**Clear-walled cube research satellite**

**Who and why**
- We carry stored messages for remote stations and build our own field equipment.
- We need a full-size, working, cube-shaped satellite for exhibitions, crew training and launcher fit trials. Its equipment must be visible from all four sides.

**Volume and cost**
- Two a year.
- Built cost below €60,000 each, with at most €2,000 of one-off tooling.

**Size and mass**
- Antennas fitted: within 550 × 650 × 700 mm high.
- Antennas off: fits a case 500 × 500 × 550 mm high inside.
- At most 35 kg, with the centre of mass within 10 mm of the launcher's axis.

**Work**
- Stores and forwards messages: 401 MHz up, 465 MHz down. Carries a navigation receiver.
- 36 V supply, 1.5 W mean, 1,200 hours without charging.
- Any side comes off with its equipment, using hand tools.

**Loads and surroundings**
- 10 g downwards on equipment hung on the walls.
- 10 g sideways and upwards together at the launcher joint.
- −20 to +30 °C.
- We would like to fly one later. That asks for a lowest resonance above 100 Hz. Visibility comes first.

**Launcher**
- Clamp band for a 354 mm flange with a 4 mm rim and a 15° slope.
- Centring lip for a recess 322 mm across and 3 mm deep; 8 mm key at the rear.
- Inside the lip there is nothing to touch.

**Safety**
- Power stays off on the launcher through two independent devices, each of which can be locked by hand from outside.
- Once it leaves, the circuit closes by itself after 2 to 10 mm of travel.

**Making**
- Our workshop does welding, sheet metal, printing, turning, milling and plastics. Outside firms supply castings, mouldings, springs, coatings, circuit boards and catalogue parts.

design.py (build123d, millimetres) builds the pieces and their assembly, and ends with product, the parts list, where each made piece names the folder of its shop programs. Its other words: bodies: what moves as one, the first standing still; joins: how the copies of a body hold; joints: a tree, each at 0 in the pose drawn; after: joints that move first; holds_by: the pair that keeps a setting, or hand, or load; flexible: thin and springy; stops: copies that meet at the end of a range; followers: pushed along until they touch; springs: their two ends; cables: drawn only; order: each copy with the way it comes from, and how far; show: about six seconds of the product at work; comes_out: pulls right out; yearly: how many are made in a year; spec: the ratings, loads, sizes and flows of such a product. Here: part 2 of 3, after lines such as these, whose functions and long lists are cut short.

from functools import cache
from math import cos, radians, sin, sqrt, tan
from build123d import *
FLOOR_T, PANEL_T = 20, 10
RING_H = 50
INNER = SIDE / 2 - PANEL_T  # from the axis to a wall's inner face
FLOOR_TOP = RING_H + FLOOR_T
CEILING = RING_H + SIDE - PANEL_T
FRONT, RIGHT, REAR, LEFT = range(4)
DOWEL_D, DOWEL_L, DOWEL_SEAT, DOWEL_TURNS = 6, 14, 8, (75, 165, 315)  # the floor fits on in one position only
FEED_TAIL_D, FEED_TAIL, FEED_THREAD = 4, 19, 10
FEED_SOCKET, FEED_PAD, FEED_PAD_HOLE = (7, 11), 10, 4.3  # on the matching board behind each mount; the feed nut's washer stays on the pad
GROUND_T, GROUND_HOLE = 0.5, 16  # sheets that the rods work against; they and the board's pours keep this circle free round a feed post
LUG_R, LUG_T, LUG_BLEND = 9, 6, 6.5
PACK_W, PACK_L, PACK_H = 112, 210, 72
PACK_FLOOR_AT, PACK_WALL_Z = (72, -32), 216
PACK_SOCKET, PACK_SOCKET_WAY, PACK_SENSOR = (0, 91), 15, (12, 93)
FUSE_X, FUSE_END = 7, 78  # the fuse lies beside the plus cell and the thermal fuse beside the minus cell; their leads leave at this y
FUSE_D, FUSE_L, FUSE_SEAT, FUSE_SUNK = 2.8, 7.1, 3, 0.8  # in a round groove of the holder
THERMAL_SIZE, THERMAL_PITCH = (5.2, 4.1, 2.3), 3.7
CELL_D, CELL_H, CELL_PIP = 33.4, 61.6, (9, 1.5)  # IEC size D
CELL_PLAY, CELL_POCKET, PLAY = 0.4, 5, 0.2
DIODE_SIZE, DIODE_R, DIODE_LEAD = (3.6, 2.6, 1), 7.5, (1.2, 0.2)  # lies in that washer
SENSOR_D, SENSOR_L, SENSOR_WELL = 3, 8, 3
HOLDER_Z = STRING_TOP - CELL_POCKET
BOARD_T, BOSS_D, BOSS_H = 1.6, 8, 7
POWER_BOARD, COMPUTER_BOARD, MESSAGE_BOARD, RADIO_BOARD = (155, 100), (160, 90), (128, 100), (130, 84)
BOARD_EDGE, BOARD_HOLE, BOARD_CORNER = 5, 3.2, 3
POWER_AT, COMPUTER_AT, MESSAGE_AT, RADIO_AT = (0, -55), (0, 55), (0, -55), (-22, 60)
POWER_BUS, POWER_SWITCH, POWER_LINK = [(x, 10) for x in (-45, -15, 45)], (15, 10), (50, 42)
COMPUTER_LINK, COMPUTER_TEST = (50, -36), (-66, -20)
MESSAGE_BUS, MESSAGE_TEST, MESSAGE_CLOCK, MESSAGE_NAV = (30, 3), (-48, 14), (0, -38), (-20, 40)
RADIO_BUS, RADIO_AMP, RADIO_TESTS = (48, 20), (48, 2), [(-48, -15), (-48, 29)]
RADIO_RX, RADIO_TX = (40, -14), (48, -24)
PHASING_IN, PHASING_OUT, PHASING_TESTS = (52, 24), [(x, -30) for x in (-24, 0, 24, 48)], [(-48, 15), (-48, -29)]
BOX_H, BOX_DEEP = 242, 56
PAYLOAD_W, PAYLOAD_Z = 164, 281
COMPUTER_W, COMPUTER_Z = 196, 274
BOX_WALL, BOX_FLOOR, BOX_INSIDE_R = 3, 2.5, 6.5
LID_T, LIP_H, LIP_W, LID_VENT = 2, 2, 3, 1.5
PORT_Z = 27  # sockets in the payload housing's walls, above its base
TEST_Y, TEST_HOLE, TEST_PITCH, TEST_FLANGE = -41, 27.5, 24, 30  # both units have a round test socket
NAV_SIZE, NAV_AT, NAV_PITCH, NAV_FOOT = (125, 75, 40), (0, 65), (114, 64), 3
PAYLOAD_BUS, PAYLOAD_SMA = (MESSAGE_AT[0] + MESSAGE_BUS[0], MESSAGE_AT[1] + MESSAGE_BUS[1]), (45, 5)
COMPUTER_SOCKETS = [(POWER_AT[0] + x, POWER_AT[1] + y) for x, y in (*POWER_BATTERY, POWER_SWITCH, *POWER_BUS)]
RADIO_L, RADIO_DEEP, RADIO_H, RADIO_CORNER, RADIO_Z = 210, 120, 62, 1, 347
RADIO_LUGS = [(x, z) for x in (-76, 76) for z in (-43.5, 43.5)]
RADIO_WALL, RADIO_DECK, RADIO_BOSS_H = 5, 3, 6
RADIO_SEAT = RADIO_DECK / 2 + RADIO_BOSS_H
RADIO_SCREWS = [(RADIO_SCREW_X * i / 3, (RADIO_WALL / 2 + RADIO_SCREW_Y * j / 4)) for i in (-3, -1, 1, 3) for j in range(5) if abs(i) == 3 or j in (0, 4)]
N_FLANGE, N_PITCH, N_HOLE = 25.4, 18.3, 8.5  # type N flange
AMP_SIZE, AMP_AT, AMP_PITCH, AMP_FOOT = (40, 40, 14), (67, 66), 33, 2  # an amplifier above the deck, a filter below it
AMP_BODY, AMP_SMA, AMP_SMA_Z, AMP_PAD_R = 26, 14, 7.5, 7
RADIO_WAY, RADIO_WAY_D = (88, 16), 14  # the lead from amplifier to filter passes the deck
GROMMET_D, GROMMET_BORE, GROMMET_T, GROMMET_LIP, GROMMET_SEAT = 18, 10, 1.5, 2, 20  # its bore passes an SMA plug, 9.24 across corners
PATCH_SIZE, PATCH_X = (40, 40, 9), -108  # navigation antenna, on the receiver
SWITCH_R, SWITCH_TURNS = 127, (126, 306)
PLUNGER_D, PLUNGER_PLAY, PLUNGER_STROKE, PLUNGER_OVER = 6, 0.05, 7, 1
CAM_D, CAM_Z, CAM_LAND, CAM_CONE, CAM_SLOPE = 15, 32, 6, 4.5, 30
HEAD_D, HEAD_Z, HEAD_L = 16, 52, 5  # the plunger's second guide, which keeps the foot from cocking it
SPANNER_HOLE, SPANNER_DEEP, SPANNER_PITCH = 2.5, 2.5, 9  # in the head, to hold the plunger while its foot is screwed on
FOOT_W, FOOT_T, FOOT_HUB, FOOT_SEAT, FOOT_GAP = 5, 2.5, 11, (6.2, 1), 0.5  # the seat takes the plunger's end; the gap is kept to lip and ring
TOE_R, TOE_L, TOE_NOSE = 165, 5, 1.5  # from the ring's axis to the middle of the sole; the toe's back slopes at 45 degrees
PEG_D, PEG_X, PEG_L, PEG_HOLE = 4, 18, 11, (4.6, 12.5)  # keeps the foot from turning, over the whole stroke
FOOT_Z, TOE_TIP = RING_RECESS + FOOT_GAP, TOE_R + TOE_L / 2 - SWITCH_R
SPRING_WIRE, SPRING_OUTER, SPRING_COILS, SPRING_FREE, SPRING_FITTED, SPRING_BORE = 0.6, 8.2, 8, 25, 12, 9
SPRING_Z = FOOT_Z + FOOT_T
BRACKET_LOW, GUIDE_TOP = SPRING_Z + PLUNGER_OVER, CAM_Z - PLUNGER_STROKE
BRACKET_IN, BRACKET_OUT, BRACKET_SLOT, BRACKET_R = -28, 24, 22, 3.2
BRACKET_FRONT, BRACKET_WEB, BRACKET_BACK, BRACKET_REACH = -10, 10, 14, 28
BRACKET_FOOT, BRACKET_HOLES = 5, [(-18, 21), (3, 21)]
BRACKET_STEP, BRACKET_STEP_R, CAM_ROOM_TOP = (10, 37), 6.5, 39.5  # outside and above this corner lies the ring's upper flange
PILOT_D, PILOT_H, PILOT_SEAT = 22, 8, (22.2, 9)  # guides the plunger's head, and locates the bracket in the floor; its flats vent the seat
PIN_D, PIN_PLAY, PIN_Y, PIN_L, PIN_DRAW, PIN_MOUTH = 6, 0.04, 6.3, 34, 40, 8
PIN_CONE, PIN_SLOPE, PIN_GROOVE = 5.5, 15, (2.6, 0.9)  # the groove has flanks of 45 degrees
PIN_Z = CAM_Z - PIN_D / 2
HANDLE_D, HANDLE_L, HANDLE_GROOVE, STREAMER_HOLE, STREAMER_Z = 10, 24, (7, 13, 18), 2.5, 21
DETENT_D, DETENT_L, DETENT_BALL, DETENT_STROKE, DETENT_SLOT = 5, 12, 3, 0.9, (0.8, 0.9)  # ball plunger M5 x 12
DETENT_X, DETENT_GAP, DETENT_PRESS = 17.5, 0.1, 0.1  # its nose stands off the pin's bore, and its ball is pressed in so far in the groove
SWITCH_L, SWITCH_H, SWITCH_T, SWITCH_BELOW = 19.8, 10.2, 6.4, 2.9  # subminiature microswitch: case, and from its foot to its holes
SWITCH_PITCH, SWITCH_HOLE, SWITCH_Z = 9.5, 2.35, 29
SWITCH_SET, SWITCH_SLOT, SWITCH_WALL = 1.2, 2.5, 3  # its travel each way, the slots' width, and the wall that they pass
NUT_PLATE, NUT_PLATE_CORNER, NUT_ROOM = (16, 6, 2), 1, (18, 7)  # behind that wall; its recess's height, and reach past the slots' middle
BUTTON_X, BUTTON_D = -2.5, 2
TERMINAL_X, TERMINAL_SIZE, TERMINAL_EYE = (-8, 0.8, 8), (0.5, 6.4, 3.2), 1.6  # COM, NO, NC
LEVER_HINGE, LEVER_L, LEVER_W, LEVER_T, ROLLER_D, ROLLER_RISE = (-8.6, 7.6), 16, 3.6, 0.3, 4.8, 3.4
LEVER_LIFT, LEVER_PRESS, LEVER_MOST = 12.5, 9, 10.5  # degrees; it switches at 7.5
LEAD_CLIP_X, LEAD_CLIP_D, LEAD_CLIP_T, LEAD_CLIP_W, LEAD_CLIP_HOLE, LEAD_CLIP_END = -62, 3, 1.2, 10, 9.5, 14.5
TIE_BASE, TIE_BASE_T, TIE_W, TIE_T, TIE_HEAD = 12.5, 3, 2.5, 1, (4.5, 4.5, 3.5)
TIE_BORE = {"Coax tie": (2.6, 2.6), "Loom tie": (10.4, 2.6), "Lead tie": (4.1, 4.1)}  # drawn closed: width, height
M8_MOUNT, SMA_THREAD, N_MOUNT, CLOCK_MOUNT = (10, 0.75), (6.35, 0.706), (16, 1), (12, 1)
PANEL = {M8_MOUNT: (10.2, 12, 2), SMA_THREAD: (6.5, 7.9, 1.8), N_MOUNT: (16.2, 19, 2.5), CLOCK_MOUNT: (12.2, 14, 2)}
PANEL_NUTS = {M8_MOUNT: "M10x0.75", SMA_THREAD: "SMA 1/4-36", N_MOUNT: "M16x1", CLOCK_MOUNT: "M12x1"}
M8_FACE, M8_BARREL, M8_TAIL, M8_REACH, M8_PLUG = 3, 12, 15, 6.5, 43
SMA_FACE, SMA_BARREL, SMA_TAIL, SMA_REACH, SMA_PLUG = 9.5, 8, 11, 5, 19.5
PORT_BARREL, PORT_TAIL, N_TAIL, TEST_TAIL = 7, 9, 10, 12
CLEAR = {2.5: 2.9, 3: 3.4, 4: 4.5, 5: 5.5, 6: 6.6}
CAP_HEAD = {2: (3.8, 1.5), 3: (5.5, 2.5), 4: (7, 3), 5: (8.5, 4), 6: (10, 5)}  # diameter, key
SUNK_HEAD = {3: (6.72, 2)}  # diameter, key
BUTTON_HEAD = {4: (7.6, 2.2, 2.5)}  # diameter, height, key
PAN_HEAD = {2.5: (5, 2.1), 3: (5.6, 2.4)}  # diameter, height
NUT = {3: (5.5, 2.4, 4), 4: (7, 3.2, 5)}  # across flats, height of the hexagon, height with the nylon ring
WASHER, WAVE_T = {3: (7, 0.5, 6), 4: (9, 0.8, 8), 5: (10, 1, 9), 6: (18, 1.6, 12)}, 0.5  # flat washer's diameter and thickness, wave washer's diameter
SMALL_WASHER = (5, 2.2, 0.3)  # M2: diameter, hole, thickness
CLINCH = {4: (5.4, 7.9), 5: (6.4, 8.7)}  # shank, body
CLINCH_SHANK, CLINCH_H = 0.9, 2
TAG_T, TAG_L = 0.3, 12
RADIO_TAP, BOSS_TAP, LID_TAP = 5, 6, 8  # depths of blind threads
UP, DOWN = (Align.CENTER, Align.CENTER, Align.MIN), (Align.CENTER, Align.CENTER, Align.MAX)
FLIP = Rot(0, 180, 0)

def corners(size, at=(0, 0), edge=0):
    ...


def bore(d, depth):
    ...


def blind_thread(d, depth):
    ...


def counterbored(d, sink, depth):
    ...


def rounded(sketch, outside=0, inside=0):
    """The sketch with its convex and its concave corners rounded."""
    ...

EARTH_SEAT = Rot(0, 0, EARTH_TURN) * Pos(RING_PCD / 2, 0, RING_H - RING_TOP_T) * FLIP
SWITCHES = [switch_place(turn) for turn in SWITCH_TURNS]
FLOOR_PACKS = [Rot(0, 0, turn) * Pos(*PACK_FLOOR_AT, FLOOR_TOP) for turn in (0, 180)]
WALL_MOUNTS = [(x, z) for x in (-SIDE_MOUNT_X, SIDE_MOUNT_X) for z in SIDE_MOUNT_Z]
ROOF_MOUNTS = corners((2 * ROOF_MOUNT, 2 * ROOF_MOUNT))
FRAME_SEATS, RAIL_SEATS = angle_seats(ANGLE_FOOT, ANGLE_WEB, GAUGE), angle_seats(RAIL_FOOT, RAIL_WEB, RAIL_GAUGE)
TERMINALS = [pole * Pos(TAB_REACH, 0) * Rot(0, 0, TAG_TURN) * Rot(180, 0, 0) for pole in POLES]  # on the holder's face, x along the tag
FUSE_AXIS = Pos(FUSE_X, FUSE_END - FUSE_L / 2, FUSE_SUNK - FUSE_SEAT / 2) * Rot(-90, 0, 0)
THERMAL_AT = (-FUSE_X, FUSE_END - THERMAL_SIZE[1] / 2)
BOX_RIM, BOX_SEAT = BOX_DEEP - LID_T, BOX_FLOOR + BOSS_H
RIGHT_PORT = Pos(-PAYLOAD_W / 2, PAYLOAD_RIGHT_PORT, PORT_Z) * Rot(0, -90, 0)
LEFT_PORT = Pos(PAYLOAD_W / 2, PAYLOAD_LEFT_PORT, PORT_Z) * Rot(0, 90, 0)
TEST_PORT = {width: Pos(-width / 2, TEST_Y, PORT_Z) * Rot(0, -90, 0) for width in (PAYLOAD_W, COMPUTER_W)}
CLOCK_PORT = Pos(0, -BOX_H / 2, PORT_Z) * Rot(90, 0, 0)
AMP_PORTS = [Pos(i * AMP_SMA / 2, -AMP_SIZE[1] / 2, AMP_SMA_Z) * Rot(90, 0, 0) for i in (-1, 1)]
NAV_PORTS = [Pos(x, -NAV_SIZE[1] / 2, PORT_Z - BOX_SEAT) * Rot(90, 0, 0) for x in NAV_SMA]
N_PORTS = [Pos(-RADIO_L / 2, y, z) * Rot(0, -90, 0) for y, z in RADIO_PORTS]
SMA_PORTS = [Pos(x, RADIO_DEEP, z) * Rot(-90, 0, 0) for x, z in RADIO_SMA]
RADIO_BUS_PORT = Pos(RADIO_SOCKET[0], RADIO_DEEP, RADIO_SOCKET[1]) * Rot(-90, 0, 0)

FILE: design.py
def make_radio_lid():
    """The notches locate it on the housing's lugs."""
    with BuildPart() as lid:
        with BuildSketch():
            RectangleRounded(RADIO_L, RADIO_DEEP, RADIO_CORNER, align=(Align.CENTER, Align.MIN))
            with Locations(*[(x, 0) for x, z in RADIO_LUGS[::2]]):
                Rectangle(2 * (LUG_R + 2 * PLAY), 2 * (RADIO_WALL + 2 * PLAY), mode=Mode.SUBTRACT)
            with Locations(*RADIO_SCREWS):
                Circle(CLEAR[2.5] / 2, mode=Mode.SUBTRACT)
            with Locations((0, RADIO_DEEP / 2)):
                Circle(LID_T / 2, mode=Mode.SUBTRACT)  # vent
        extrude(amount=LID_T)
    return lid.part


def board(size):
    with BuildPart() as laminate:
        with BuildSketch():
            RectangleRounded(*size, BOARD_CORNER)
            with Locations(*corners(size, edge=BOARD_EDGE)):
                Circle(BOARD_HOLE / 2, mode=Mode.SUBTRACT)
        extrude(amount=BOARD_T)
    return laminate.part


def make_power_board():
    return board(POWER_BOARD)


def make_computer_board():
    return board(COMPUTER_BOARD)


def make_message_board():
    return board(MESSAGE_BOARD)


def make_radio_board():
    return board(RADIO_BOARD)


def make_phasing_board():
    return board(RADIO_BOARD)


# ---------------------------------------------------------------- separation switch

LEVER_SLOPE = radians(LEVER_LIFT - LEVER_PRESS)
SWITCH_X = -CAM_D / 2 - ROLLER_D / 2 - ROLLER_RISE * cos(LEVER_SLOPE) - LEVER_L * sin(LEVER_SLOPE) - LEVER_HINGE[1]  # the roller bears on the cam's land
SWITCH_SEAT = Location(Plane((SWITCH_X, -SWITCH_T / 2, SWITCH_Z), x_dir=(0, 0, 1), z_dir=(0, 1, 0)))
SWITCH_HOLES = [SWITCH_SEAT * Pos(i * SWITCH_PITCH / 2, 0, SWITCH_T) * FLIP for i in (-1, 1)]  # on the bracket's pad
PIN_AXIS = Pos(BRACKET_OUT, PIN_Y, PIN_Z) * Rot(0, 90, 0)
PIN_BORE = BRACKET_OUT - BRACKET_SLOT / 2 + BRACKET_R
DETENT_AXIS = Pos(DETENT_X, PIN_Y - PIN_D / 2 - DETENT_GAP, PIN_Z) * Rot(-90, 0, 0)


def make_switch_bracket():
    """The plunger runs along z, and z = 0 is the ring's lower face."""
    foot, half = RING_H - BRACKET_FOOT, BRACKET_SLOT / 2
    with BuildPart() as bracket:
        with BuildSketch(Plane.YZ.offset(BRACKET_IN)):
            Polygon((BRACKET_FRONT, BRACKET_LOW), (BRACKET_BACK, BRACKET_LOW), (BRACKET_BACK, foot), (BRACKET_REACH, foot), (BRACKET_REACH, RING_H), (BRACKET_FRONT, RING_H), align=None)
        extrude(amount=BRACKET_OUT - BRACKET_IN)
        with BuildSketch(Plane.XY.offset(RING_H)):  # pilot
            Circle(PILOT_D / 2)
            with Locations((0, BRACKET_FRONT)):
                Rectangle(2 * PILOT_D, 2 * PILOT_D, align=(Align.CENTER, Align.MIN), mode=Mode.INTERSECT)
        extrude(amount=PILOT_H)
        with BuildSketch(Plane.XZ.offset(-BRACKET_REACH)):  # step under the ring's upper flange
            with Locations(BRACKET_STEP):
                RectangleRounded(RING_H, RING_H, BRACKET_STEP_R, align=Align.MIN)
        extrude(amount=BRACKET_REACH - BRACKET_FRONT, mode=Mode.SUBTRACT)
        with Locations((-half, SWITCH_T / 2, 0)):  # pad for the switch
            Box(-BRACKET_IN, -2 * BRACKET_FRONT, RING_H, align=(Align.MAX, Align.MAX, Align.MIN), mode=Mode.SUBTRACT)
        with BuildSketch(Plane.XZ.offset(-BRACKET_WEB)):  # room for the cam
            with Locations((0, GUIDE_TOP)):
                RectangleRounded(BRACKET_SLOT, CAM_ROOM_TOP - GUIDE_TOP, BRACKET_R, align=(Align.CENTER, Align.MIN))
        extrude(amount=BRACKET_WEB - SWITCH_T / 2, mode=Mode.SUBTRACT)
        with BuildSketch(Plane.XZ.offset(-SWITCH_T / 2)):  # open toward the switch
            with Locations((half, GUIDE_TOP)):
                RectangleRounded(2 * BRACKET_SLOT, CAM_ROOM_TOP - GUIDE_TOP, BRACKET_R, align=(Align.MAX, Align.MIN))
        extrude(amount=SWITCH_T / 2 - BRACKET_FRONT, mode=Mode.SUBTRACT)
        with Locations((0, 0, RING_H + PILOT_H)):
            bore(HEAD_D, RING_H + PILOT_H - CAM_ROOM_TOP + BRACKET_R)
        with Locations(Pos(0, 0, BRACKET_LOW) * FLIP):
            bore(PLUNGER_D, GUIDE_TOP - BRACKET_LOW)
            bore(SPRING_BORE, SPRING_FITTED - PLUNGER_OVER)
        with Locations(Pos(PEG_X, 0, BRACKET_LOW) * FLIP):
            bore(*PEG_HOLE)
        with Locations(PIN_AXIS):
            CounterSinkHole(PIN_D / 2, PIN_MOUTH / 2, PIN_BORE, 90)
        with Locations((DETENT_X, PIN_Y, PIN_Z)):
            Cylinder(DETENT_D / 2, PIN_Y - BRACKET_FRONT, rotation=(90, 0, 0), align=UP, mode=Mode.SUBTRACT)
        with BuildSketch(Plane.XZ.offset(-BRACKET_BACK)):  # recess for the nut plate
            with Locations((SWITCH_X + NUT_ROOM[1], SWITCH_Z)):
                RectangleRounded(BRACKET_SLOT, NUT_ROOM[0], BRACKET_R, align=(Align.MAX, Align.CENTER))
        extrude(amount=BRACKET_BACK - SWITCH_T / 2 - SWITCH_WALL, mode=Mode.SUBTRACT)
        with BuildSketch(Plane.XZ.offset(-SWITCH_T / 2)):  # slots in which the switch is set
            with Locations((SWITCH_X, SWITCH_Z)):
                with GridLocations(0, SWITCH_PITCH, 1, 2):
                    SlotCenterToCenter(2 * SWITCH_SET, SWITCH_SLOT)
        extrude(amount=-SWITCH_WALL, mode=Mode.SUBTRACT)
        with Locations(*[(x, y, RING_H) for x, y in BRACKET_HOLES]):
            bore(CLEAR[4], BRACKET_FOOT)
    return bracket.part


def make_nut_plate():
    """The switch's two screws draw it against the bracket."""
    with BuildPart() as plate:
        with BuildSketch():
            RectangleRounded(*NUT_PLATE[:2], NUT_PLATE_CORNER)
        extrude(amount=NUT_PLATE[2])
        with GridLocations(SWITCH_PITCH, 0, 2, 1):
            Hole(2 / 2)
    return plate.part


PLUNGER_END, PLUNGER_TOP = SPRING_Z - FOOT_SEAT[1], HEAD_Z + HEAD_L
SPANNER_SEATS = [Pos(i * SPANNER_PITCH / 2, 0, PLUNGER_TOP) for i in (-1, 1)]
CAM_TIP = CAM_D - 2 * CAM_CONE * tan(radians(CAM_SLOPE))


def make_plunger():
    """The switch's roller runs on the land of its cam, and down the cone as it leaves the launcher. Shank and head run on a dry film of molybdenum disulphide."""
    r, head, low, top = (PLUNGER_D - PLUNGER_PLAY) / 2, (HEAD_D - PLUNGER_PLAY) / 2, PLUNGER_END, PLUNGER_TOP
    with BuildPart() as plunger:
        with BuildSketch(Plane.XZ):
            Polygon((0, low), (r - 0.3, low), (r, low + 0.3), (r, CAM_Z), (CAM_D / 2, CAM_Z), (CAM_D / 2, CAM_Z + CAM_LAND), (CAM_TIP / 2, CAM_Z + CAM_LAND + CAM_CONE),
                    (CAM_TIP / 2, HEAD_Z), (CAM_D / 2, HEAD_Z), (head, HEAD_Z + 0.5), (head, top), (0, top), align=None)
        revolve(axis=Axis.Z)
        with Locations(Pos(0, 0, low) * FLIP):
            blind_thread(3, LID_TAP)
        with Locations(*SPANNER_SEATS):
            bore(SPANNER_HOLE, SPANNER_DEEP)
    return plunger.part


def foot_plan():
    with BuildSketch() as plan:
        Circle(FOOT_HUB / 2)
        Rectangle(TOE_TIP, FOOT_W, align=(Align.MIN, Align.CENTER))
    return rounded(plan.sketch, inside=BRACKET_R)


def make_plunger_foot():
    """Its hub carries the spring and stops the plunger going up; z = 0 is the sole of its toe."""
    heel, knee = TOE_TIP - TOE_L, TOE_TIP + TOE_NOSE - SPRING_Z
    with BuildPart() as foot:
        with BuildSketch(Plane.XZ):
            Polygon((-FOOT_HUB, FOOT_Z), (heel, FOOT_Z), (heel, 0), (TOE_TIP, 0), (TOE_TIP, TOE_NOSE), (knee, SPRING_Z), (-FOOT_HUB, SPRING_Z), align=None)
        extrude(amount=FOOT_HUB, both=True)
        extrude(foot_plan(), SPRING_Z, dir=(0, 0, 1), mode=Mode.INTERSECT)
        with Locations((PEG_X, 0, SPRING_Z)):
            Cylinder(PEG_D / 2, PEG_L, align=UP)
        chamfer(foot.edges().sort_by(Axis.Z)[-1], 0.5)
        with Locations((0, 0, SPRING_Z)):
            counterbored(3, FOOT_SEAT, FOOT_T)
    return foot.part


def make_plunger_spring():
    with BuildPart() as spring:
        Cylinder(SPRING_OUTER / 2, SPRING_FITTED, align=UP)
        Hole(SPRING_OUTER / 2 - SPRING_WIRE)
    return spring.part


PIN_TIP = PIN_D - PIN_PLAY - 2 * PIN_CONE * tan(radians(PIN_SLOPE))
PIN_CATCH = DETENT_X - BRACKET_OUT


def make_safety_pin():
    """A ball in its groove keeps it in against 10 to 17 N. Its cone finds the bore, and lifts a plunger that hangs low; its hole takes a warning streamer."""
    shank, r, (wide, deep), (groove, low, high) = (PIN_D - PIN_PLAY) / 2, HANDLE_D / 2, PIN_GROOVE, HANDLE_GROOVE
    with BuildPart() as pin:
        with BuildSketch(Plane.XZ):
            Polygon((0, -PIN_L), (PIN_TIP / 2, -PIN_L), (shank, PIN_CONE - PIN_L),
                    (shank, PIN_CATCH - wide / 2), (shank - deep, PIN_CATCH - wide / 2 + deep), (shank - deep, PIN_CATCH + wide / 2 - deep), (shank, PIN_CATCH + wide / 2), (shank, 0), (r, 0),
                    (r, low), (groove / 2, low), (groove / 2, high), (r, high), (r, HANDLE_L - 0.5), (r - 0.5, HANDLE_L), (0, HANDLE_L), align=None)
        revolve(axis=Axis.Z)
        with Locations(Pos(0, 0, STREAMER_Z) * Rot(90, 0, 0)):
            Hole(STREAMER_HOLE / 2)
    return pin.part


# ---------------------------------------------------------------- bought parts


def key_socket(top, across, depth):
    with BuildSketch(Plane.XY.offset(top)) as hexagon:
        RegularPolygon(across / 2, 6, major_radius=False)
    return hexagon.sketch, -depth


def make_cap_screw(d, length):
    head, key = CAP_HEAD[d]
    with BuildPart() as screw:
        Cylinder(head / 2, d, align=UP)
        chamfer(screw.edges().sort_by(Axis.Z)[-1], d / 12)
        Cylinder(d / 2, length, align=DOWN)
        extrude(*key_socket(d, key, 0.55 * d), mode=Mode.SUBTRACT)
    return screw.part


def make_sunk_screw(d, length):
    head, key = SUNK_HEAD[d]
    with BuildPart() as screw:
        Cone(d / 2, head / 2, (head - d) / 2, align=DOWN)
        Cylinder(d / 2, length, align=DOWN)
        extrude(*key_socket(0, key, 0.4 * d), mode=Mode.SUBTRACT)
    return screw.part


def make_pan_screw(d, length):
    head, high = PAN_HEAD[d]
    with BuildPart() as screw:
        Cylinder(head / 2, high, align=UP)
        chamfer(screw.edges().sort_by(Axis.Z)[-1], high / 2.4)
        Cylinder(d / 2, length, align=DOWN)
        with Locations(Pos(0, 0, high), Pos(0, 0, high) * Rot(0, 0, 90)):
            Box(0.9 * d, d / 5, high / 2, align=DOWN, mode=Mode.SUBTRACT)
    return screw.part


def make_button_screw(d, length):
    head, high, key = BUTTON_HEAD[d]
    with BuildPart() as screw:
        with BuildSketch(Plane.XZ):
            with BuildLine():
                Polyline((0.2 * head, high), (0, high), (0, -length), (d / 2, -length), (d / 2, 0), (head / 2, 0), (head / 2, 0.15 * high))
                RadiusArc((head / 2, 0.15 * high), (0.2 * head, high), -0.55 * head)
            make_face()
        revolve(axis=Axis.Z)
        extrude(*key_socket(high, key, 0.6 * high), mode=Mode.SUBTRACT)
    return screw.part


def make_sems_screw(screw, d):
    """The screw with a captive wave washer and flat washer, whose lower face is z = 0."""
    flat, thick, wave = WASHER[d]
    with BuildPart() as sems:
        with Locations((0, 0, thick + WAVE_T)):
            add(screw)
        Cylinder(wave / 2, thick + WAVE_T, align=UP)
        Cylinder(flat / 2, thick, align=UP)
    return sems.part


def make_feed_nut():
    (across, hexagon, _), (washer, thick, _) = NUT[FEED_TAIL_D], WASHER[FEED_TAIL_D]
    with BuildPart() as nut:
        extrude(key_socket(thick, across, 0)[0], hexagon)
        Cylinder(washer / 2, thick, align=UP)
        Hole(FEED_TAIL_D / 2)
    return nut.part


def make_insert(d, outside, length):
    with BuildPart() as insert:
        Cylinder(outside / 2, length, align=DOWN)
        Hole(d / 2)
    return insert.part


def make_dowel():
    with BuildPart() as dowel:
        Cylinder(DOWEL_D / 2, DOWEL_L, align=UP)
        chamfer(dowel.edges().filter_by(GeomType.CIRCLE), DOWEL_D / 10)
    return dowel.part


def make_tie(piece):
    """The leads run along x."""
    wide, high = TIE_BORE[piece]
    with BuildPart() as tie:
        Box(TIE_BASE, TIE_BASE, TIE_BASE_T, align=UP)
        with BuildSketch(Plane.YZ):
            with Locations((0, TIE_BASE_T + high / 2)):
                RectangleRounded(wide + 2 * TIE_T, high + 2 * TIE_T, 0.4 * high + TIE_T)
                RectangleRounded(wide, high, 0.4 * high, mode=Mode.SUBTRACT)
        extrude(amount=TIE_W / 2, both=True)
        with Locations((0, 0, TIE_BASE_T + high + TIE_T / 2)):
            Box(*TIE_HEAD, align=UP)
    return tie.part


def make_lock_nut(d):
    across, hexagon, high = NUT[d]
    with BuildPart() as nut:
        extrude(key_socket(0, across, 0)[0], hexagon)
        Cylinder(0.47 * across, high, align=UP)
        Hole(d / 2)
    return nut.part


def make_panel_nut(mount):
    with BuildPart() as nut:
        extrude(key_socket(0, PANEL[mount][1], 0)[0], PANEL[mount][2])
        Hole(mount[0] / 2)
    return nut.part


def make_small_washer():
    with BuildPart() as washer:
        Cylinder(SMALL_WASHER[0] / 2, SMALL_WASHER[2], align=UP)
        Hole(SMALL_WASHER[1] / 2)
    return washer.part


def make_lead_clip():
    """The leads run along y; drawn closed."""
    r = LEAD_CLIP_D / 2 + LEAD_CLIP_T
    with BuildPart() as clip:
        with BuildSketch(Plane.XZ):
            Rectangle(LEAD_CLIP_END, 2 * LEAD_CLIP_T, align=Align.MIN)
            with Locations((0, r)):
                Circle(r)
                Circle(LEAD_CLIP_D / 2, mode=Mode.SUBTRACT)
        extrude(amount=LEAD_CLIP_W / 2, both=True)
        with Locations((LEAD_CLIP_HOLE, 0)):
            Hole(4.4 / 2)
    return clip.part


def make_pack_fuse():
    with BuildPart() as fuse:
        Cylinder(FUSE_D / 2, FUSE_L)
    return fuse.part


def make_thermal_fuse():
    with BuildPart() as fuse:
        Box(*THERMAL_SIZE, align=DOWN)
    return fuse.part


def make_grommet(outside, hole, inside):
    with BuildPart() as grommet:
        with Locations((0, 0, -GROMMET_LIP), (0, 0, GROMMET_T)):
            Cylinder(outside / 2, GROMMET_LIP, align=UP)
        fillet(grommet.edges().filter_by(GeomType.CIRCLE), 0.4 * GROMMET_LIP)
        Cylinder(hole / 2, GROMMET_T, align=UP)
        Hole(inside / 2)
    return grommet.part


def make_clinch_nut(d):
    with BuildPart() as nut:
        Cylinder(CLINCH[d][1] / 2, CLINCH_H, align=UP)
        Cylinder(CLINCH[d][0] / 2, CLINCH_SHANK, align=DOWN)
        Hole(d / 2)
    return nut.part


def make_solder_tag():
    with BuildPart() as tag:
        with BuildSketch():
            Circle(NUT[3][0] / 2)
            SlotCenterPoint((TAG_L / 2 - 1.5, 0), (TAG_L - 1.5, 0), 3)
            Circle(3.2 / 2, mode=Mode.SUBTRACT)
            with Locations((TAG_L - 1.5, 0)):
                Circle(1.4 / 2, mode=Mode.SUBTRACT)
        extrude(amount=TAG_T)
    return tag.part

def make_cell():
    with BuildPart() as cell:
        Cylinder(CELL_D / 2, CELL_H - CELL_PIP[1], align=UP)
        Cylinder(CELL_PIP[0] / 2, CELL_H, align=UP)
    return cell.part


def make_bypass_diode():
    """On a cell's lid, about the cell's axis: its cathode's tab is welded to the pip, and its anode's to the lid."""
    (wide, thick), reach = DIODE_LEAD, DIODE_R - CELL_PIP[0] / 2
    with BuildPart() as diode:
        with Locations((DIODE_R, 0)):
            Box(*DIODE_SIZE, align=UP)
            Box(reach, wide, thick, align=(Align.MIN, Align.CENTER, Align.MIN))
        with Locations((DIODE_R, 0, DIODE_SIZE[2])):
            Box(reach, wide, thick, align=(Align.MAX, Align.CENTER, Align.MAX))
    return diode.part


def make_thermistor():
    with BuildPart() as probe:
        Cylinder(SENSOR_D / 2, SENSOR_L, align=DOWN)
    return probe.part


def turned(steps):
    """The section of a turned body from its steps, each (diameter, from z, to z)."""
    with BuildSketch(Plane.XZ) as section:
        for d, low, high in steps:
            with Locations((0, low)):
                Rectangle(d / 2, high - low, align=Align.MIN)
    return section.sketch


def make_m8_socket():
    with BuildPart() as socket:
        revolve(turned([(5, -M8_TAIL, -M8_BARREL), (M8_MOUNT[0], -M8_BARREL, 0), (13, 0, M8_FACE)]), Axis.Z)
        revolve(turned([(8, M8_FACE - M8_REACH - 0.5, M8_FACE)]), Axis.Z, mode=Mode.SUBTRACT)
    return socket.part


def make_m8_plug():
    with BuildPart() as plug:
        revolve(turned([(8, 0, M8_REACH), (10, M8_REACH, 11), (12.5, 11, 33), (10.5, 33, M8_PLUG)]), Axis.Z)
    return plug.part


def make_sma_socket():
    with BuildPart() as socket:
        revolve(turned([(1.3, -SMA_TAIL, -SMA_BARREL), (SMA_THREAD[0], -SMA_BARREL, SMA_FACE)]), Axis.Z)
        with BuildSketch():
            RegularPolygon(8 / 2, 6, major_radius=False)
        extrude(amount=2)
    return socket.part


def make_feed_socket():
    with BuildPart() as socket:
        Box(SMA_THREAD[0] + PLAY, SMA_THREAD[0] + PLAY, 2, align=UP)
        Cylinder(SMA_THREAD[0] / 2, SMA_FACE, align=UP)
    return socket.part


def make_sma_plug():
    with BuildPart() as plug:
        with BuildSketch():
            RegularPolygon(8 / 2, 6, major_radius=False)
        extrude(amount=8)
        revolve(turned([(5.5, 8, 11), (4, 11, SMA_PLUG)]), Axis.Z)
        revolve(turned([(SMA_THREAD[0], 0, SMA_REACH + 1)]), Axis.Z, mode=Mode.SUBTRACT)
    return plug.part


def make_flange_socket():
    with BuildPart() as socket:
        with BuildSketch():
            RectangleRounded(N_FLANGE, N_FLANGE, 3)
            with GridLocations(N_PITCH, N_PITCH, 2, 2):
                Circle(CLEAR[2.5] / 2, mode=Mode.SUBTRACT)
        extrude(amount=2)
        revolve(turned([(3, -N_TAIL, -RADIO_WALL), (N_HOLE - PLAY, -RADIO_WALL, 0), (14, 2, 10), (16, 10, 23)]), Axis.Z)
        revolve(turned([(13, 15, 23), (8, 12, 15)]), Axis.Z, mode=Mode.SUBTRACT)
        revolve(turned([(3, 12, 19)]), Axis.Z)
    return socket.part


def make_long_socket():
    with BuildPart() as socket:
        revolve(turned([(3, -PORT_TAIL, -PORT_BARREL), (N_MOUNT[0], -PORT_BARREL, 0), (19, 0, 3), (22, 3, 7), (18, 7, 28), (21, 28, 32), (16, 32, 42), (18, 42, 47)]), Axis.Z)
        revolve(turned([(13, 38, 47), (8, 34, 38)]), Axis.Z, mode=Mode.SUBTRACT)
        revolve(turned([(3, 34, 42)]), Axis.Z)
    return socket.part


def make_test_socket():
    """Its flange lies behind the wall, whose inner face is z = 0."""
    with BuildPart() as socket:
        with BuildSketch():
            RectangleRounded(TEST_FLANGE, TEST_FLANGE, 3)
            with GridLocations(TEST_PITCH, TEST_PITCH, 2, 2):
                Circle(2.5 / 2, mode=Mode.SUBTRACT)
        extrude(amount=-3)
        revolve(turned([(18, -TEST_TAIL, -3), (27, 0, 11), (24.5, 11, 36), (21, 36, 50)]), Axis.Z)
        revolve(turned([(16, 44, 50)]), Axis.Z, mode=Mode.SUBTRACT)
        with Locations((0, 0, 44)):
            with PolarLocations(4.5, 6):
                Cylinder(0.6, 4, align=UP)
    return socket.part


def make_clock_socket():
    with BuildPart() as socket:
        revolve(turned([(3, -PORT_TAIL, -PORT_BARREL), (CLOCK_MOUNT[0], -PORT_BARREL, 0), (17, 0, 38)]), Axis.Z)
        chamfer(socket.edges().sort_by(Axis.Z)[-1], 1)
        revolve(turned([(12, 30, 38)]), Axis.Z, mode=Mode.SUBTRACT)
    return socket.part


def make_navigation_receiver():
    with BuildPart() as receiver:
        Box(*NAV_SIZE[:2], NAV_FOOT, align=UP)
        Box(NAV_PITCH[0] - 10, *NAV_SIZE[1:], align=UP)
        with Locations(*corners(NAV_PITCH)):
            Hole(CLEAR[3] / 2)
        with Locations(*NAV_PORTS):
            Cylinder(SMA_THREAD[0] / 2, SMA_FACE, align=UP)
    return receiver.part


def make_patch_antenna():
    with BuildPart() as patch:
        with BuildSketch():
            RectangleRounded(*PATCH_SIZE[:2], 5)
        extrude(amount=PATCH_SIZE[2])
        chamfer(patch.edges().group_by(Axis.Z)[-1], 1.5)
    return patch.part


def make_radio_module():
    """An amplifier or a filter, with its two coaxial sockets."""
    with BuildPart() as module:
        Box(*AMP_SIZE[:2], AMP_FOOT, align=UP)
        Box(AMP_BODY, *AMP_SIZE[1:], align=UP)
        with GridLocations(AMP_PITCH, 0, 2, 1):
            Hole(CLEAR[3] / 2)
        with Locations(*AMP_PORTS):
            Cylinder(SMA_THREAD[0] / 2, SMA_FACE, align=UP)
    return module.part


def make_detent():
    r = DETENT_BALL / 2
    lip = 0.12 * r
    with BuildPart() as body:
        Cylinder(DETENT_D / 2, DETENT_L, align=DOWN)
        chamfer(body.edges().filter_by(GeomType.CIRCLE), 0.08 * DETENT_D)
        bore(2 * sqrt(r ** 2 - (r - DETENT_STROKE - lip) ** 2) + 0.04, lip)  # rolled in, keeps the ball
        with Locations((0, 0, -lip)):
            bore(DETENT_BALL + 0.1, 0.6 * DETENT_L)  # room for the spring
        with Locations((0, 0, -DETENT_L)):
            Box(2 * DETENT_D, *DETENT_SLOT, align=UP, mode=Mode.SUBTRACT)
    return body.part


def make_detent_ball():
    with BuildPart() as ball:
        with Locations((0, 0, DETENT_STROKE - DETENT_BALL / 2)):
            Sphere(DETENT_BALL / 2)
    return ball.part


SWITCH_TOP = SWITCH_H - SWITCH_BELOW
HINGE = Pos(*LEVER_HINGE, SWITCH_T / 2)


def make_microswitch():
    with BuildPart() as case:
        with Locations((0, SWITCH_TOP - SWITCH_H / 2)):
            Box(SWITCH_L, SWITCH_H, SWITCH_T, align=UP)
        chamfer(case.edges().filter_by(Axis.Z), 0.4)
        with GridLocations(SWITCH_PITCH, 0, 2, 1):
            Hole(SWITCH_HOLE / 2)
        with Locations((BUTTON_X, SWITCH_TOP - 1.4, SWITCH_T / 2)):
            Box(BUTTON_D + 0.9, 2.8, BUTTON_D + 0.1, mode=Mode.SUBTRACT)  # the button's guide
        with Locations(HINGE):
            Cylinder(0.65, LEVER_W + 0.2, mode=Mode.SUBTRACT)  # groove for the lever's hinge
    return case.part


def make_switch_lever():
    """Drawn free, with the button that follows it."""
    under, foot = LEVER_HINGE[1] + (BUTTON_X - LEVER_HINGE[0]) * tan(radians(LEVER_LIFT)) - 0.1, SWITCH_TOP - 1
    with BuildPart() as lever:
        with Locations(HINGE * Rot(0, 0, LEVER_LIFT)):
            Cylinder(0.6, LEVER_W)
            Box(LEVER_L, LEVER_T, LEVER_W, align=(Align.MIN, Align.CENTER, Align.CENTER))
            with Locations(*[(LEVER_L, ROLLER_RISE / 2 + LEVER_T, i * (LEVER_W - LEVER_T) / 2) for i in (-1, 1)]):
                Box(2, ROLLER_RISE + 3 * LEVER_T, LEVER_T)
            with Locations((LEVER_L, ROLLER_RISE)):
                Cylinder(ROLLER_D / 2, LEVER_W - 2 * LEVER_T)
                Cylinder(0.6, LEVER_W + 0.4)
        with Locations(Pos(BUTTON_X, foot, SWITCH_T / 2) * Rot(-90, 0, 0)):
            Cylinder(BUTTON_D / 2, under - foot, align=UP)
    return lever.part


def make_switch_terminals():
    with BuildPart() as tabs:
        with Locations(*[(x, -SWITCH_BELOW - TERMINAL_SIZE[1] / 2, SWITCH_T / 2) for x in TERMINAL_X]):
            Box(*TERMINAL_SIZE)
            with Locations(Pos(0, -1) * Rot(0, 90, 0)):
                Cylinder(TERMINAL_EYE / 2, 2, mode=Mode.SUBTRACT)
    return tabs.part


# ---------------------------------------------------------------- where the units stand


def toward(place, way):
    return tuple(round(v, 4) + 0.0 for v in (place * Pos(*way)).position - place.position)


def point(place, z=0):
    return tuple((place * Pos(0, 0, z)).position)


def at(place, points, z=0):
    return [place * Pos(x, y, z) for x, y in points]


def wall(k):
    """A wall's inner face, seen from outside: x across, y up, z outward."""
    return Rot(0, 0, 90 * k) * Pos(0, -INNER, 0) * Rot(90, 0, 0)


def from_wall(k, z):
    """On a wall's inner face, with y inward."""
    return Rot(0, 0, 90 * k) * Pos(0, -INNER, z)


PAYLOAD = wall(FRONT) * Pos(0, PAYLOAD_Z, -GROUND_T) * FLIP
COMPUTER = wall(REAR) * Pos(0, COMPUTER_Z, 0) * FLIP
TRANSMITTER, RECEIVER = from_wall(RIGHT, RADIO_Z), from_wall(LEFT, RADIO_Z) * FLIP  # the test sockets of both face the front, clear of the computer
WALL_PACKS = [wall(k) * Pos(0, PACK_WALL_Z, 0) * FLIP * Rot(0, 0, 90) for k in (RIGHT, LEFT)]
PACKS = FLOOR_PACKS + WALL_PACKS
SIDE_MOUNTS = [wall(FRONT) * Pos(x, z, PANEL_T) * Rot(0, 0, 180 * (x < 0)) for x, z in WALL_MOUNTS]
TOP_MOUNTS = [Pos(x, y, CEILING + PANEL_T) * Rot(0, 0, 180 * (x < 0)) for x, y in ROOF_MOUNTS]
FEED_BOARD = Pos(0, 0, -PANEL_T - GROUND_T) * FLIP  # behind a mount
FEED_PORT = FEED_BOARD * Pos(*FEED_SOCKET, BOARD_T)
RADIO_TOP = RADIO_H / 2 + LID_T
PATCH = Pos(PATCH_X, 0, RADIO_Z + RADIO_TOP)
PACK_PORTS = [place * Pos(*PACK_SOCKET, PACK_H) for place in PACKS]
COMPUTER_PORTS = at(COMPUTER, COMPUTER_SOCKETS, BOX_DEEP)
BUS_PORTS = [RECEIVER * RADIO_BUS_PORT, PAYLOAD * Pos(*PAYLOAD_BUS, BOX_DEEP), TRANSMITTER * RADIO_BUS_PORT]
NAV_PORT = PAYLOAD * Pos(*PAYLOAD_SMA, BOX_DEEP)
NAV = Pos(*NAV_AT, BOX_SEAT)  # in the payload
AMPLIFIER, FILTER = Pos(*AMP_AT, RADIO_SEAT), Pos(*AMP_AT, -RADIO_SEAT) * FLIP  # in a radio
M8_END, SMA_END = M8_FACE - M8_REACH + M8_PLUG, SMA_FACE - SMA_REACH + SMA_PLUG  # from a socket's seat to where the lead leaves its plug


# ---------------------------------------------------------------- harness
# Battery rail: four strings of ten cells, 36 V, 0.5 A in all at most. A diode across each cell carries the string's current past it once it is spent.
#   A string gives 0.125 A at most, and its cells bear 0.25 A. It has a 0.25 A fuse at its plus terminal, a 76 C thermal fuse at its minus terminal,
#   and a 0.25 A fuse and a diode on the power board. Their common point runs through one 0.75 A fuse, out through both separation switches
#   (COM and NC, in series) and back to the converter, which starts 1.2 s later above 24.4 V (27.3 at worst), and stops under 22.8 V.
# 12 V rail: from the power board's converter, 1.5 A at most; a resettable fuse feeds each of the three bus leads, which also carry CAN.
# 3.3 V rails: a converter on the computer, message and radio boards, 0.15 A each.
# Earth: each board to its housing at its mounting holes; the packs' housings by the screens of their leads; the ring by the third core of the switch lead;
#   the floor by the ring's bolts; the ground sheets, and the top rails with them, by the feed boards. Anodising and paint are masked at these faces.
# Each pack's thermistor returns on its minus lead, and the computer reads it through the power board's link.
# Transmitter, 465 MHz: radio board, power amplifier (12 V, 0.9 A), filter, phasing board, four leads, feed boards, side rods.
# Receiver, 401 MHz: roof rods, feed boards, four leads, phasing board, filter, preamplifier, radio board.
# Navigation: patch antenna, one lead, receiver (12 V, 0.17 A, switched by the message board).
# Mean power: controllers 0.5 W, receiver 0.25, transmitter 10 W for 3% of the time, navigation 2 W for 10%, converter and diodes 0.2: 1.45 W.
#   For 1200 hours that is 1740 Wh, of the 2240 Wh that the cells give at 10 mA; the rest is left for cold and storage.
LEAD_D, COAX_D, LOOM_D, JUMPER_D, WIRE_D, LEG_D, BEND = 4, 2.5, 2, 1.8, 1.2, 0.6, 3.2  # BEND: radius, in diameters
COAX_LIFT, LEAD_LIFT = (TIE_BASE_T + TIE_BORE[piece][1] / 2 for piece in ("Coax tie", "Lead tie"))  # from a face to the leads that are tied to it
LOOM_Y, LOOM_PITCH, LOOM_TIES = 110, TIE_BORE["Coax tie"][0], (-10, -90)  # the four antenna leads run side by side along a radio's lid
DOWN_ROW, DOWN_START, DOWN_TIE, DOWN_COLUMNS, DOWN_RETURN, DOWN_SLANT = -106, 287, 272, (-12, 4, 24, 50), 68, 220  # on the payload's lid
UP_ROW, UP_RISE, UP_TIES, UP_REACH, UP_RETURN = -70, -100, (-75, -25), 120, 60  # to the roof, with a loop that lets it be lifted 150 mm
PACK_TIES, PACK_TIE_Y, PACK_TIE_Z = (-72, -51, -30), 2, 125
BUS_COLUMN, BUS_TIE_Z, BUS_TURN = 16, 296, 262  # on the computer's lid
TIES = {}


def bent(d, points):
    """Straight runs between points, with a bend at each: the places and directions where it begins, bends and ends."""
    points = [Vector(p) for p in points]
    ways = [(b - a).normalized() for a, b in zip(points, points[1:])]
    through = [(points[0], ways[0])]
    for corner, a, b in zip(points[1:], ways, ways[1:]):
        back = BEND * d * tan(radians(a.get_angle(b)) / 2)
        through += [(corner - a * back, a), (corner + b * back, b)]
    return through + [(points[-1], ways[-1])]


def run(d, points, place=Pos(), finish="black rubber"):
    through = bent(d, [(place * Pos(*p)).position for p in points])
    return {"d": d, "finish": finish, "through": [["satellite", [round(v, 2) for v in p], [round(v, 3) for v in way]] for p, way in through]}


def cut_length(d, points):
    through = bent(d, points)
    return sum(BEND * d * radians(a.get_angle(b)) if k % 2 else (q - p).length for k, ((p, a), (q, b)) in enumerate(zip(through, through[1:])))


def matched(way, size, length):
    """The antenna lead way(size), with that size changed so that the lead has this length."""
    here, beside = (cut_length(COAX_D, way(v)) for v in (size, size + 1))
    return way(size + (length - here) / (beside - here))


def on_board(board_at, spot, z=BOX_SEAT + BOARD_T):
    return board_at[0] + spot[0], board_at[1] + spot[1], z


def arch(a, b, z):
    """Up or down from a to the height z, across, and on to b."""
    return [a, (*a[:2], z), (*b[:2], z), b]


def tied(host, piece, a, b, up, spot=None):
    """A tie round the straight from a to b, in its middle or at the spot, on a face of the host that looks toward up."""
    a, b, up = Vector(a), Vector(b), Vector(up)
    base = (Vector(spot) if spot else (a + b) / 2) - up * (TIE_BASE_T + TIE_BORE[piece][1] / 2)
    TIES.setdefault(host, []).append((piece, Location(Plane(base, x_dir=b - a, z_dir=up))))


def main_harness():
    packs, hub, units = ([point(p, M8_END) for p in ports] for ports in (PACK_PORTS, COMPUTER_PORTS, BUS_PORTS))
    low, high, top, lid = hub[0][2], hub[4][2], FLOOR_TOP + PACK_H + LEAD_LIFT, INNER - BOX_DEEP - LEAD_LIFT
    ahead = lambda k, y: (hub[k][0], y, hub[k][2])

    def over_pack(x):
        ends = [(x, PACK_TIE_Y + i * 18, top) for i in (-1, 1)]
        tied("left floor pack", "Lead tie", *ends, (0, 0, 1))
        return ends

    def down_lid(plug, k):
        x = BUS_COLUMN if plug[0] > 0 else -BUS_COLUMN
        ends = [(x, lid, plug[2]), (x, lid, BUS_TURN)]
        tied("computer", "Lead tie", *ends, (0, -1, 0), (x, lid, BUS_TIE_Z))
        return [plug, (x, *plug[1:]), *ends, (hub[k][0], 78, BUS_TURN), ahead(k, 78), hub[k]]

    # The switch lead: down the side of a floor pack, and through the floor's vent
    side = PACK_FLOOR_AT[0] - PACK_W / 2 - LEAD_LIFT
    past = [(side, 0, PACK_TIE_Z + i * 25) for i in (1, -1)]
    tied("right floor pack", "Lead tie", *past, (-1, 0, 0))
    return [run(LEAD_D, way) for way in (
        [packs[0], (*packs[0][:2], low), ahead(3, packs[0][1]), hub[3]],
        [packs[1], (*packs[1][:2], low), (packs[1][0], -32, low), *over_pack(PACK_TIES[0]), ahead(0, 72), hub[0]],
        [packs[2], (64, *packs[2][1:]), (64, 36, packs[2][2]), (hub[2][0], 36, packs[2][2]), ahead(2, 70), hub[2]],
        [packs[3], (PACK_TIES[1], *packs[3][1:]), *over_pack(PACK_TIES[1]), ahead(1, 72), hub[1]],
        down_lid(units[0], 5),
        [units[1], (units[1][0], -80, high), *over_pack(PACK_TIES[2]), ahead(6, 66), hub[6]],
        down_lid(units[2], 7),
        [hub[4], ahead(4, 25), *past, (0, 0, FLOOR_TOP + 12), (0, 0, RING_H - 5)])]


def switch_wires():
    """Under the floor the switch lead's three cores part: to COM of one switch, to NC of the other, and to the ring. A fourth wire links the switches."""
    clip, (com, _, nc) = RING_H - LEAD_CLIP_T - LEAD_CLIP_D / 2, TERMINAL_X
    on = lambda n, *points: [point(SWITCHES[n] * Pos(*p)) for p in points]

    def from_tag(n, tag):
        x, _, z = point(SWITCH_SEAT * Pos(tag, -SWITCH_BELOW - TERMINAL_SIZE[1]))
        y, rise = (-0.65, x - 13) if tag == com else (0.65, x - 6)
        return on(n, (x, 0, z), (rise, 0, z), (rise, y, clip + 0.35), (LEAD_CLIP_X - 12, y, clip + 0.35))

    def to_lead(n, u, v, z):
        return on(n, (u + 8 - SWITCH_R, v + PIN_Y, z), (u - SWITCH_R, v + PIN_Y, z), (u - SWITCH_R, v + PIN_Y, RING_H - 5))

    eye = EARTH_SEAT * Pos(TAG_L - 1.5, 0, TAG_T)
    earth = [point(eye), point(eye, 6), *on(0, (LEAD_CLIP_X + 12, 0, clip - 0.8), (LEAD_CLIP_X - 12, 0, clip - 0.8))]
    ways = (from_tag(0, com) + to_lead(0, 0.4, -0.7, 39), from_tag(1, nc) + to_lead(1, 0.8, 0, 39), earth + to_lead(0, 0.4, 0.7, 36),
            from_tag(0, nc) + on(0, (-SWITCH_R, PIN_Y + 12, clip)) + from_tag(1, com)[::-1])
    return [run(WIRE_D, way, finish=colour + " rubber") for way, colour in zip(ways, ("red", "red", "green", "red"))]


def phasing_jumpers():
    """In a radio: from each SMA socket to its output on the phasing board."""
    for k, (socket, spot) in enumerate(zip(SMA_PORTS, PHASING_OUT)):
        tail, pad, z = point(socket, -SMA_TAIL), on_board(RADIO_AT, (spot[0], -spot[1]), -RADIO_SEAT - BOARD_T), -27 + 3 * k
        yield [tail, (tail[0], tail[1] - 6, tail[2]), (tail[0] - 14, tail[1] - 11, z), (*pad[:2], z), pad]


def loom(radio, k):
    """From the radio's plug k round onto its lid, and into its lane there."""
    (x, y, z), lid = point(SMA_PORTS[k], SMA_END), -RADIO_TOP - COAX_LIFT
    return [point(radio * Pos(*p)) for p in ((x, y, z), (x, y + 9, z), (x, y + 9, lid), (x, LOOM_Y - (k - 1.5) * LOOM_PITCH, lid))]


def loom_ties(host, radio, places):
    for x in places:
        tied(host, "Loom tie", *(point(radio * Pos(x + i, LOOM_Y), -RADIO_TOP - COAX_LIFT) for i in (-1, 1)), toward(radio, (0, 0, -1)))


JUMPERS = [cut_length(JUMPER_D, way) for way in phasing_jumpers()]


def downlink_leads():
    """Lead and jumper together have one length to each rod, so that the two left rods stay opposite in phase to the two right ones."""
    plugs, lid = [point(SIDE_MOUNTS[n] * FEED_PORT, SMA_END) for n in (1, 0, 2, 3)], point(PAYLOAD, BOX_DEEP + COAX_LIFT)[1]

    def way(k, column, *turns):
        start, row = loom(TRANSMITTER, k), DOWN_ROW - (k - 1.5) * LOOM_PITCH
        lane, _, level = start[-1]
        return [*start, (lane, row, level), (column, row, level), *[(x, lid, z) for x, z in ((column, DOWN_START), *turns, plugs[k][::2])], plugs[k]]

    def upper(k, back):
        return lambda dip: way(k, DOWN_COLUMNS[k], (DOWN_COLUMNS[k], dip), (back, dip), (back, plugs[k][2]))

    longest = way(1, DOWN_COLUMNS[1], (DOWN_COLUMNS[1], DOWN_SLANT))
    lengths = [cut_length(COAX_D, longest) + JUMPERS[1] - jumper for jumper in JUMPERS]
    ways = [matched(upper(0, -DOWN_RETURN), DOWN_SLANT, lengths[0]), longest,
            matched(lambda column: way(2, column, (column, plugs[2][2])), DOWN_COLUMNS[2], lengths[2]), matched(upper(3, DOWN_RETURN), DOWN_SLANT, lengths[3])]
    loom_ties("transmitter", TRANSMITTER, LOOM_TIES)
    for k, points in enumerate(ways):
        tied("payload", "Coax tie", *points[6:8], (0, 1, 0), (points[6][0], lid, DOWN_TIE))
        if k in (0, 3):
            tied("payload", "Coax tie", *points[8:10], (0, 1, 0), (points[8][0], lid, plugs[k][2] - 20))
        else:
            tied("payload", "Coax tie", *points[7:9], (0, 1, 0))
    return ways


def uplink_leads():
    """Likewise: each runs back along the roof as far as its length asks."""
    plugs, roof = [point(TOP_MOUNTS[n] * FEED_PORT, SMA_END) for n in (2, 3, 1, 0)], CEILING - GROUND_T - COAX_LIFT

    def way(k, reach):
        start, (x, y, z), shift = loom(RECEIVER, k), plugs[k], (1.5 - k) * LOOM_PITCH
        (lane, _, level), back = start[-1], UP_RETURN if x > 0 else -UP_RETURN
        return [*start, (lane, UP_ROW + shift, level), (shift, UP_ROW + shift, level), (shift, UP_RISE, level), (shift, UP_RISE, roof),
                (shift, reach, roof), (back, reach, roof), *arch((back, y, roof), plugs[k], z - 9)]

    length = cut_length(COAX_D, way(1, UP_REACH)) + JUMPERS[1]
    ways = [matched(lambda reach: way(k, reach), UP_REACH, length - JUMPERS[k]) for k in range(4)]
    loom_ties("receiver", RECEIVER, LOOM_TIES[:1])
    for y in UP_TIES:
        tied("roof", "Loom tie", (0, y - 1, roof), (0, y + 1, roof), (0, 0, -1))
    for points in ways:
        (x, reach, _), y = points[9], points[10][1]
        tied("roof", "Coax tie", *points[8:10], (0, 0, -1))
        if reach - y > 50:
            tied("roof", "Coax tie", *points[9:11], (0, 0, -1), (x, y + 20, roof))
    return ways


def antenna_leads():
    patch, plug = point(PATCH * Pos(0, -PATCH_SIZE[1] / 2), COAX_LIFT), point(NAV_PORT, SMA_END)
    row = UP_ROW - 20
    navigation = [patch, (patch[0], row, patch[2]), (plug[0], row, patch[2]), (plug[0], row, plug[2]), plug]
    tied("receiver", "Coax tie", *navigation[1:3], (0, 0, 1), (LOOM_Y - INNER, row, patch[2]))
    return [run(COAX_D, way) for way in (*downlink_leads(), *uplink_leads(), navigation)]


def pack_wiring(place):
    """Each fuse's leg ends in its terminal's tag. Short leads, staked to the holder with silicone, go on to the socket; none hangs on a tab."""
    face, low = place * Pos(0, 0, HOLDER_Z), -9
    cup = lambda u, v: (PACK_SOCKET[0] + u, PACK_SOCKET[1] + v, PACK_H - M8_TAIL - HOLDER_Z)
    onward = lambda start, end: [start, *arch((start[0], FUSE_END + 4, start[2]), end, low)]
    minus, plus = (point(seat * Pos(TAG_L - 1.5, 0), TAG_T) for seat in TERMINALS)
    fuse = [point(FUSE_AXIS, i * FUSE_L / 2) for i in (-1, 1)]
    thermal = [(THERMAL_AT[0] + i * THERMAL_PITCH / 2, FUSE_END, -THERMAL_SIZE[2] / 2) for i in (-1, 1)]
    probe = [(PACK_SENSOR[0], PACK_SENSOR[1] + i * 0.65, SENSOR_WELL - SENSOR_L) for i in (-1, 1)]
    leads = ((onward(fuse[1], cup(1.5, -0.9)), "red"), (onward(thermal[1], cup(-1.5, -0.9)), "black"), (arch(probe[0], cup(-1.5, 0.5), low - 3), "black"), (arch(probe[1], cup(0, 1.7), low - 1), "white"))
    return [run(LEG_D, way, face, "tin") for way in ([plus, fuse[0]], [minus, thermal[0]])] + [run(WIRE_D, way, face, colour + " rubber") for way, colour in leads]


def lid_lead(spot, tail, end, reach):
    """From a socket in a lid to its header, with a loop that lets the lid be lifted."""
    (x, y), high, low = spot, BOX_DEEP - M8_TAIL - 7, BOX_SEAT + 17
    return [(x, y, BOX_DEEP - tail), (x, y, high), (x - 16, y + reach, high), (x, y + reach, low), (*end[:2], low), end]


def computer_wiring():
    tails = [run(LOOM_D, lid_lead(spot, M8_TAIL, (*spot, BOX_SEAT + BOARD_T), -36 if k < 4 else 40), COMPUTER) for k, spot in enumerate(COMPUTER_SOCKETS)]
    link, test = arch(on_board(POWER_AT, POWER_LINK), on_board(COMPUTER_AT, COMPUTER_LINK), 42), on_board(COMPUTER_AT, COMPUTER_TEST)
    service = [point(TEST_PORT[COMPUTER_W], -BOX_WALL - TEST_TAIL), (test[0], TEST_Y, PORT_Z), (*test[:2], PORT_Z), test]
    return tails + [run(LOOM_D, way, COMPUTER) for way in (link, service)]


def payload_wiring():
    test, clock, nav = (on_board(MESSAGE_AT, spot) for spot in (MESSAGE_TEST, MESSAGE_CLOCK, MESSAGE_NAV))
    right, aerial, left = (point(NAV * port, SMA_END) for port in NAV_PORTS)
    ways = [lid_lead(PAYLOAD_BUS, M8_TAIL, on_board(MESSAGE_AT, MESSAGE_BUS), -40),
            [point(TEST_PORT[PAYLOAD_W], -BOX_WALL - TEST_TAIL), (*test[:2], PORT_Z), test],
            [point(CLOCK_PORT, -PORT_TAIL), (*clock[:2], PORT_Z), clock],
            [(nav[0], NAV_AT[1] - NAV_SIZE[1] / 2, PORT_Z), (*nav[:2], PORT_Z), nav],
            [(*PAYLOAD_SMA, BOX_DEEP - SMA_TAIL), (*PAYLOAD_SMA, PORT_Z + 8), (PAYLOAD_SMA[0], -35, PORT_Z + 8), (aerial[0], -35, PORT_Z), aerial]]
    for plug, port in ((right, RIGHT_PORT), (left, LEFT_PORT)):  # round the navigation receiver to the long sockets
        (x, y, z), row = point(port, -PORT_TAIL - 11), plug[1] - 8
        ways += [[plug, (plug[0], row, z), (x, row, z), (x, y, z), point(port, -PORT_TAIL)]]
    return [run(LOOM_D, way, PAYLOAD) for way in ways]


def radio_wiring(place, signal):
    face = RADIO_SEAT + BOARD_T
    upper = lambda spot: on_board(RADIO_AT, spot, face)
    lower = lambda spot: on_board(RADIO_AT, (spot[0], -spot[1]), -face)
    elbow = lambda a, b: [a, (*b[:2], a[2]), b]
    (amp_in, amp_out), (filter_out, filter_in) = ([point(module * port, SMA_END) for port in AMP_PORTS] for module in (AMPLIFIER, FILTER))
    row = lambda p, x=None: (x or p[0], RADIO_WAY[1], p[2])
    ways = [elbow(point(RADIO_BUS_PORT, -M8_TAIL), upper(RADIO_BUS)), elbow((AMP_AT[0] - AMP_BODY / 2, AMP_AT[1], RADIO_SEAT + AMP_SIZE[2] - 3), upper(RADIO_AMP))]
    ways += [[plug, row(plug), *elbow(row(plug, spot[0]), spot)] for plug, spot in ((amp_in, upper(signal)), (filter_in, lower(PHASING_IN)))]
    ways += [[amp_out, row(amp_out), row(amp_out, RADIO_WAY[0]), row(filter_out, RADIO_WAY[0]), row(filter_out), filter_out]]
    ways += [elbow(point(socket, -N_TAIL), upper(spot)) for socket, spot in zip(N_PORTS[1::2], RADIO_TESTS)]
    # The monitors' leads cross: the rod's goes to the outer socket, which stays free with the front wall on. The amplifier's, at the inner one, is read on the bench.
    for socket, spot, dip in zip(N_PORTS[::2], PHASING_TESTS[::-1], (0, 7)):
        tail, pad = point(socket, -N_TAIL), lower(spot)
        ways += [[tail, point(socket, -N_TAIL - 7), (*pad[:2], tail[2] - dip), pad]]
    return [run(JUMPER_D, way, place) for way in (*ways, *phasing_jumpers())]


CABLES = [*main_harness(), *switch_wires(), *antenna_leads(), *[c for place in PACKS for c in pack_wiring(place)], *computer_wiring(), *payload_wiring(),
          *radio_wiring(TRANSMITTER, RADIO_TX), *radio_wiring(RECEIVER, RADIO_RX)]


# ---------------------------------------------------------------- where each copy goes, in the order of assembly

PLACES, JOINS, FOOT_SCREWS = {}, [], []


def fit(piece, places, way=(0, 0, 1), travel=30, join=None, path=None):
    """Steps that put copies of a piece at their places; each comes from way, in its own frame."""
    steps = {}
    for place in places if isinstance(places, list) else [places]:
        PLACES.setdefault(piece, []).append(place)
        name = f"{piece}-{len(PLACES[piece])}"
        steps.setdefault(toward(place, way), []).append(name)
        if join:
            JOINS.append([name, *join])
    return [{"put": names, **({"path": path} if path else {"from": list(side), "travel": travel})} for side, names in steps.items()]


def last(piece):
    return f"{piece}-{len(PLACES[piece])}"


def group(name, steps, place, way, travel):
    """Steps that build something on the bench, and then put it in."""
    return [{"group": name, "steps": steps}, {"put": ["@" + name], "from": list(toward(place, way)), "travel": travel}]


def together(*steps):
    """The parts of one bought unit go in as one."""
    return [{**steps[0][0], "put": [name for (step,) in steps for name in step["put"]]}]


def ties(host, piece):
    """The host's tie bases, bonded to the last copy of that piece."""
    return [step for tie, place in TIES[host] for step in fit(tie, place, travel=10, join=(last(piece), "glue"))]


def nutted_angle(piece, place, thread, seats, way):
    steps = fit(piece, place)
    steps += fit(f"Clinch nut M{thread}", [place * seat for seat in seats], travel=8, join=(last(piece), "press"))
    return group(last(piece) + " with nuts", steps, place, way, 40)


def frame_angle(place, way=(0, 1, 0)):
    return nutted_angle("Frame angle", place, 4, FRAME_SEATS, way)


def nutted_socket(piece, mount, port, wall_t, opening=None):
    """A socket from outside and its nut from inside; the nut leaves by the opening, if it can't go straight."""
    nut = port * Pos(0, 0, -wall_t) * FLIP
    return fit(piece, port, travel=20) + fit(f"Panel nut {PANEL_NUTS[mount].split()[0]}", nut, travel=75, path=opening and [list(toward(nut, (0, 0, 12))), list(opening)])


def m8_plugs(piece, ports, **way):
    return fit(piece, [port * Pos(0, 0, M8_FACE - M8_REACH) for port in ports], travel=10, **way)


def sma_plugs(ports, piece="SMA plug", path=None):
    return fit(piece, [port * Pos(0, 0, SMA_FACE - SMA_REACH) for port in ports], travel=10, path=path)
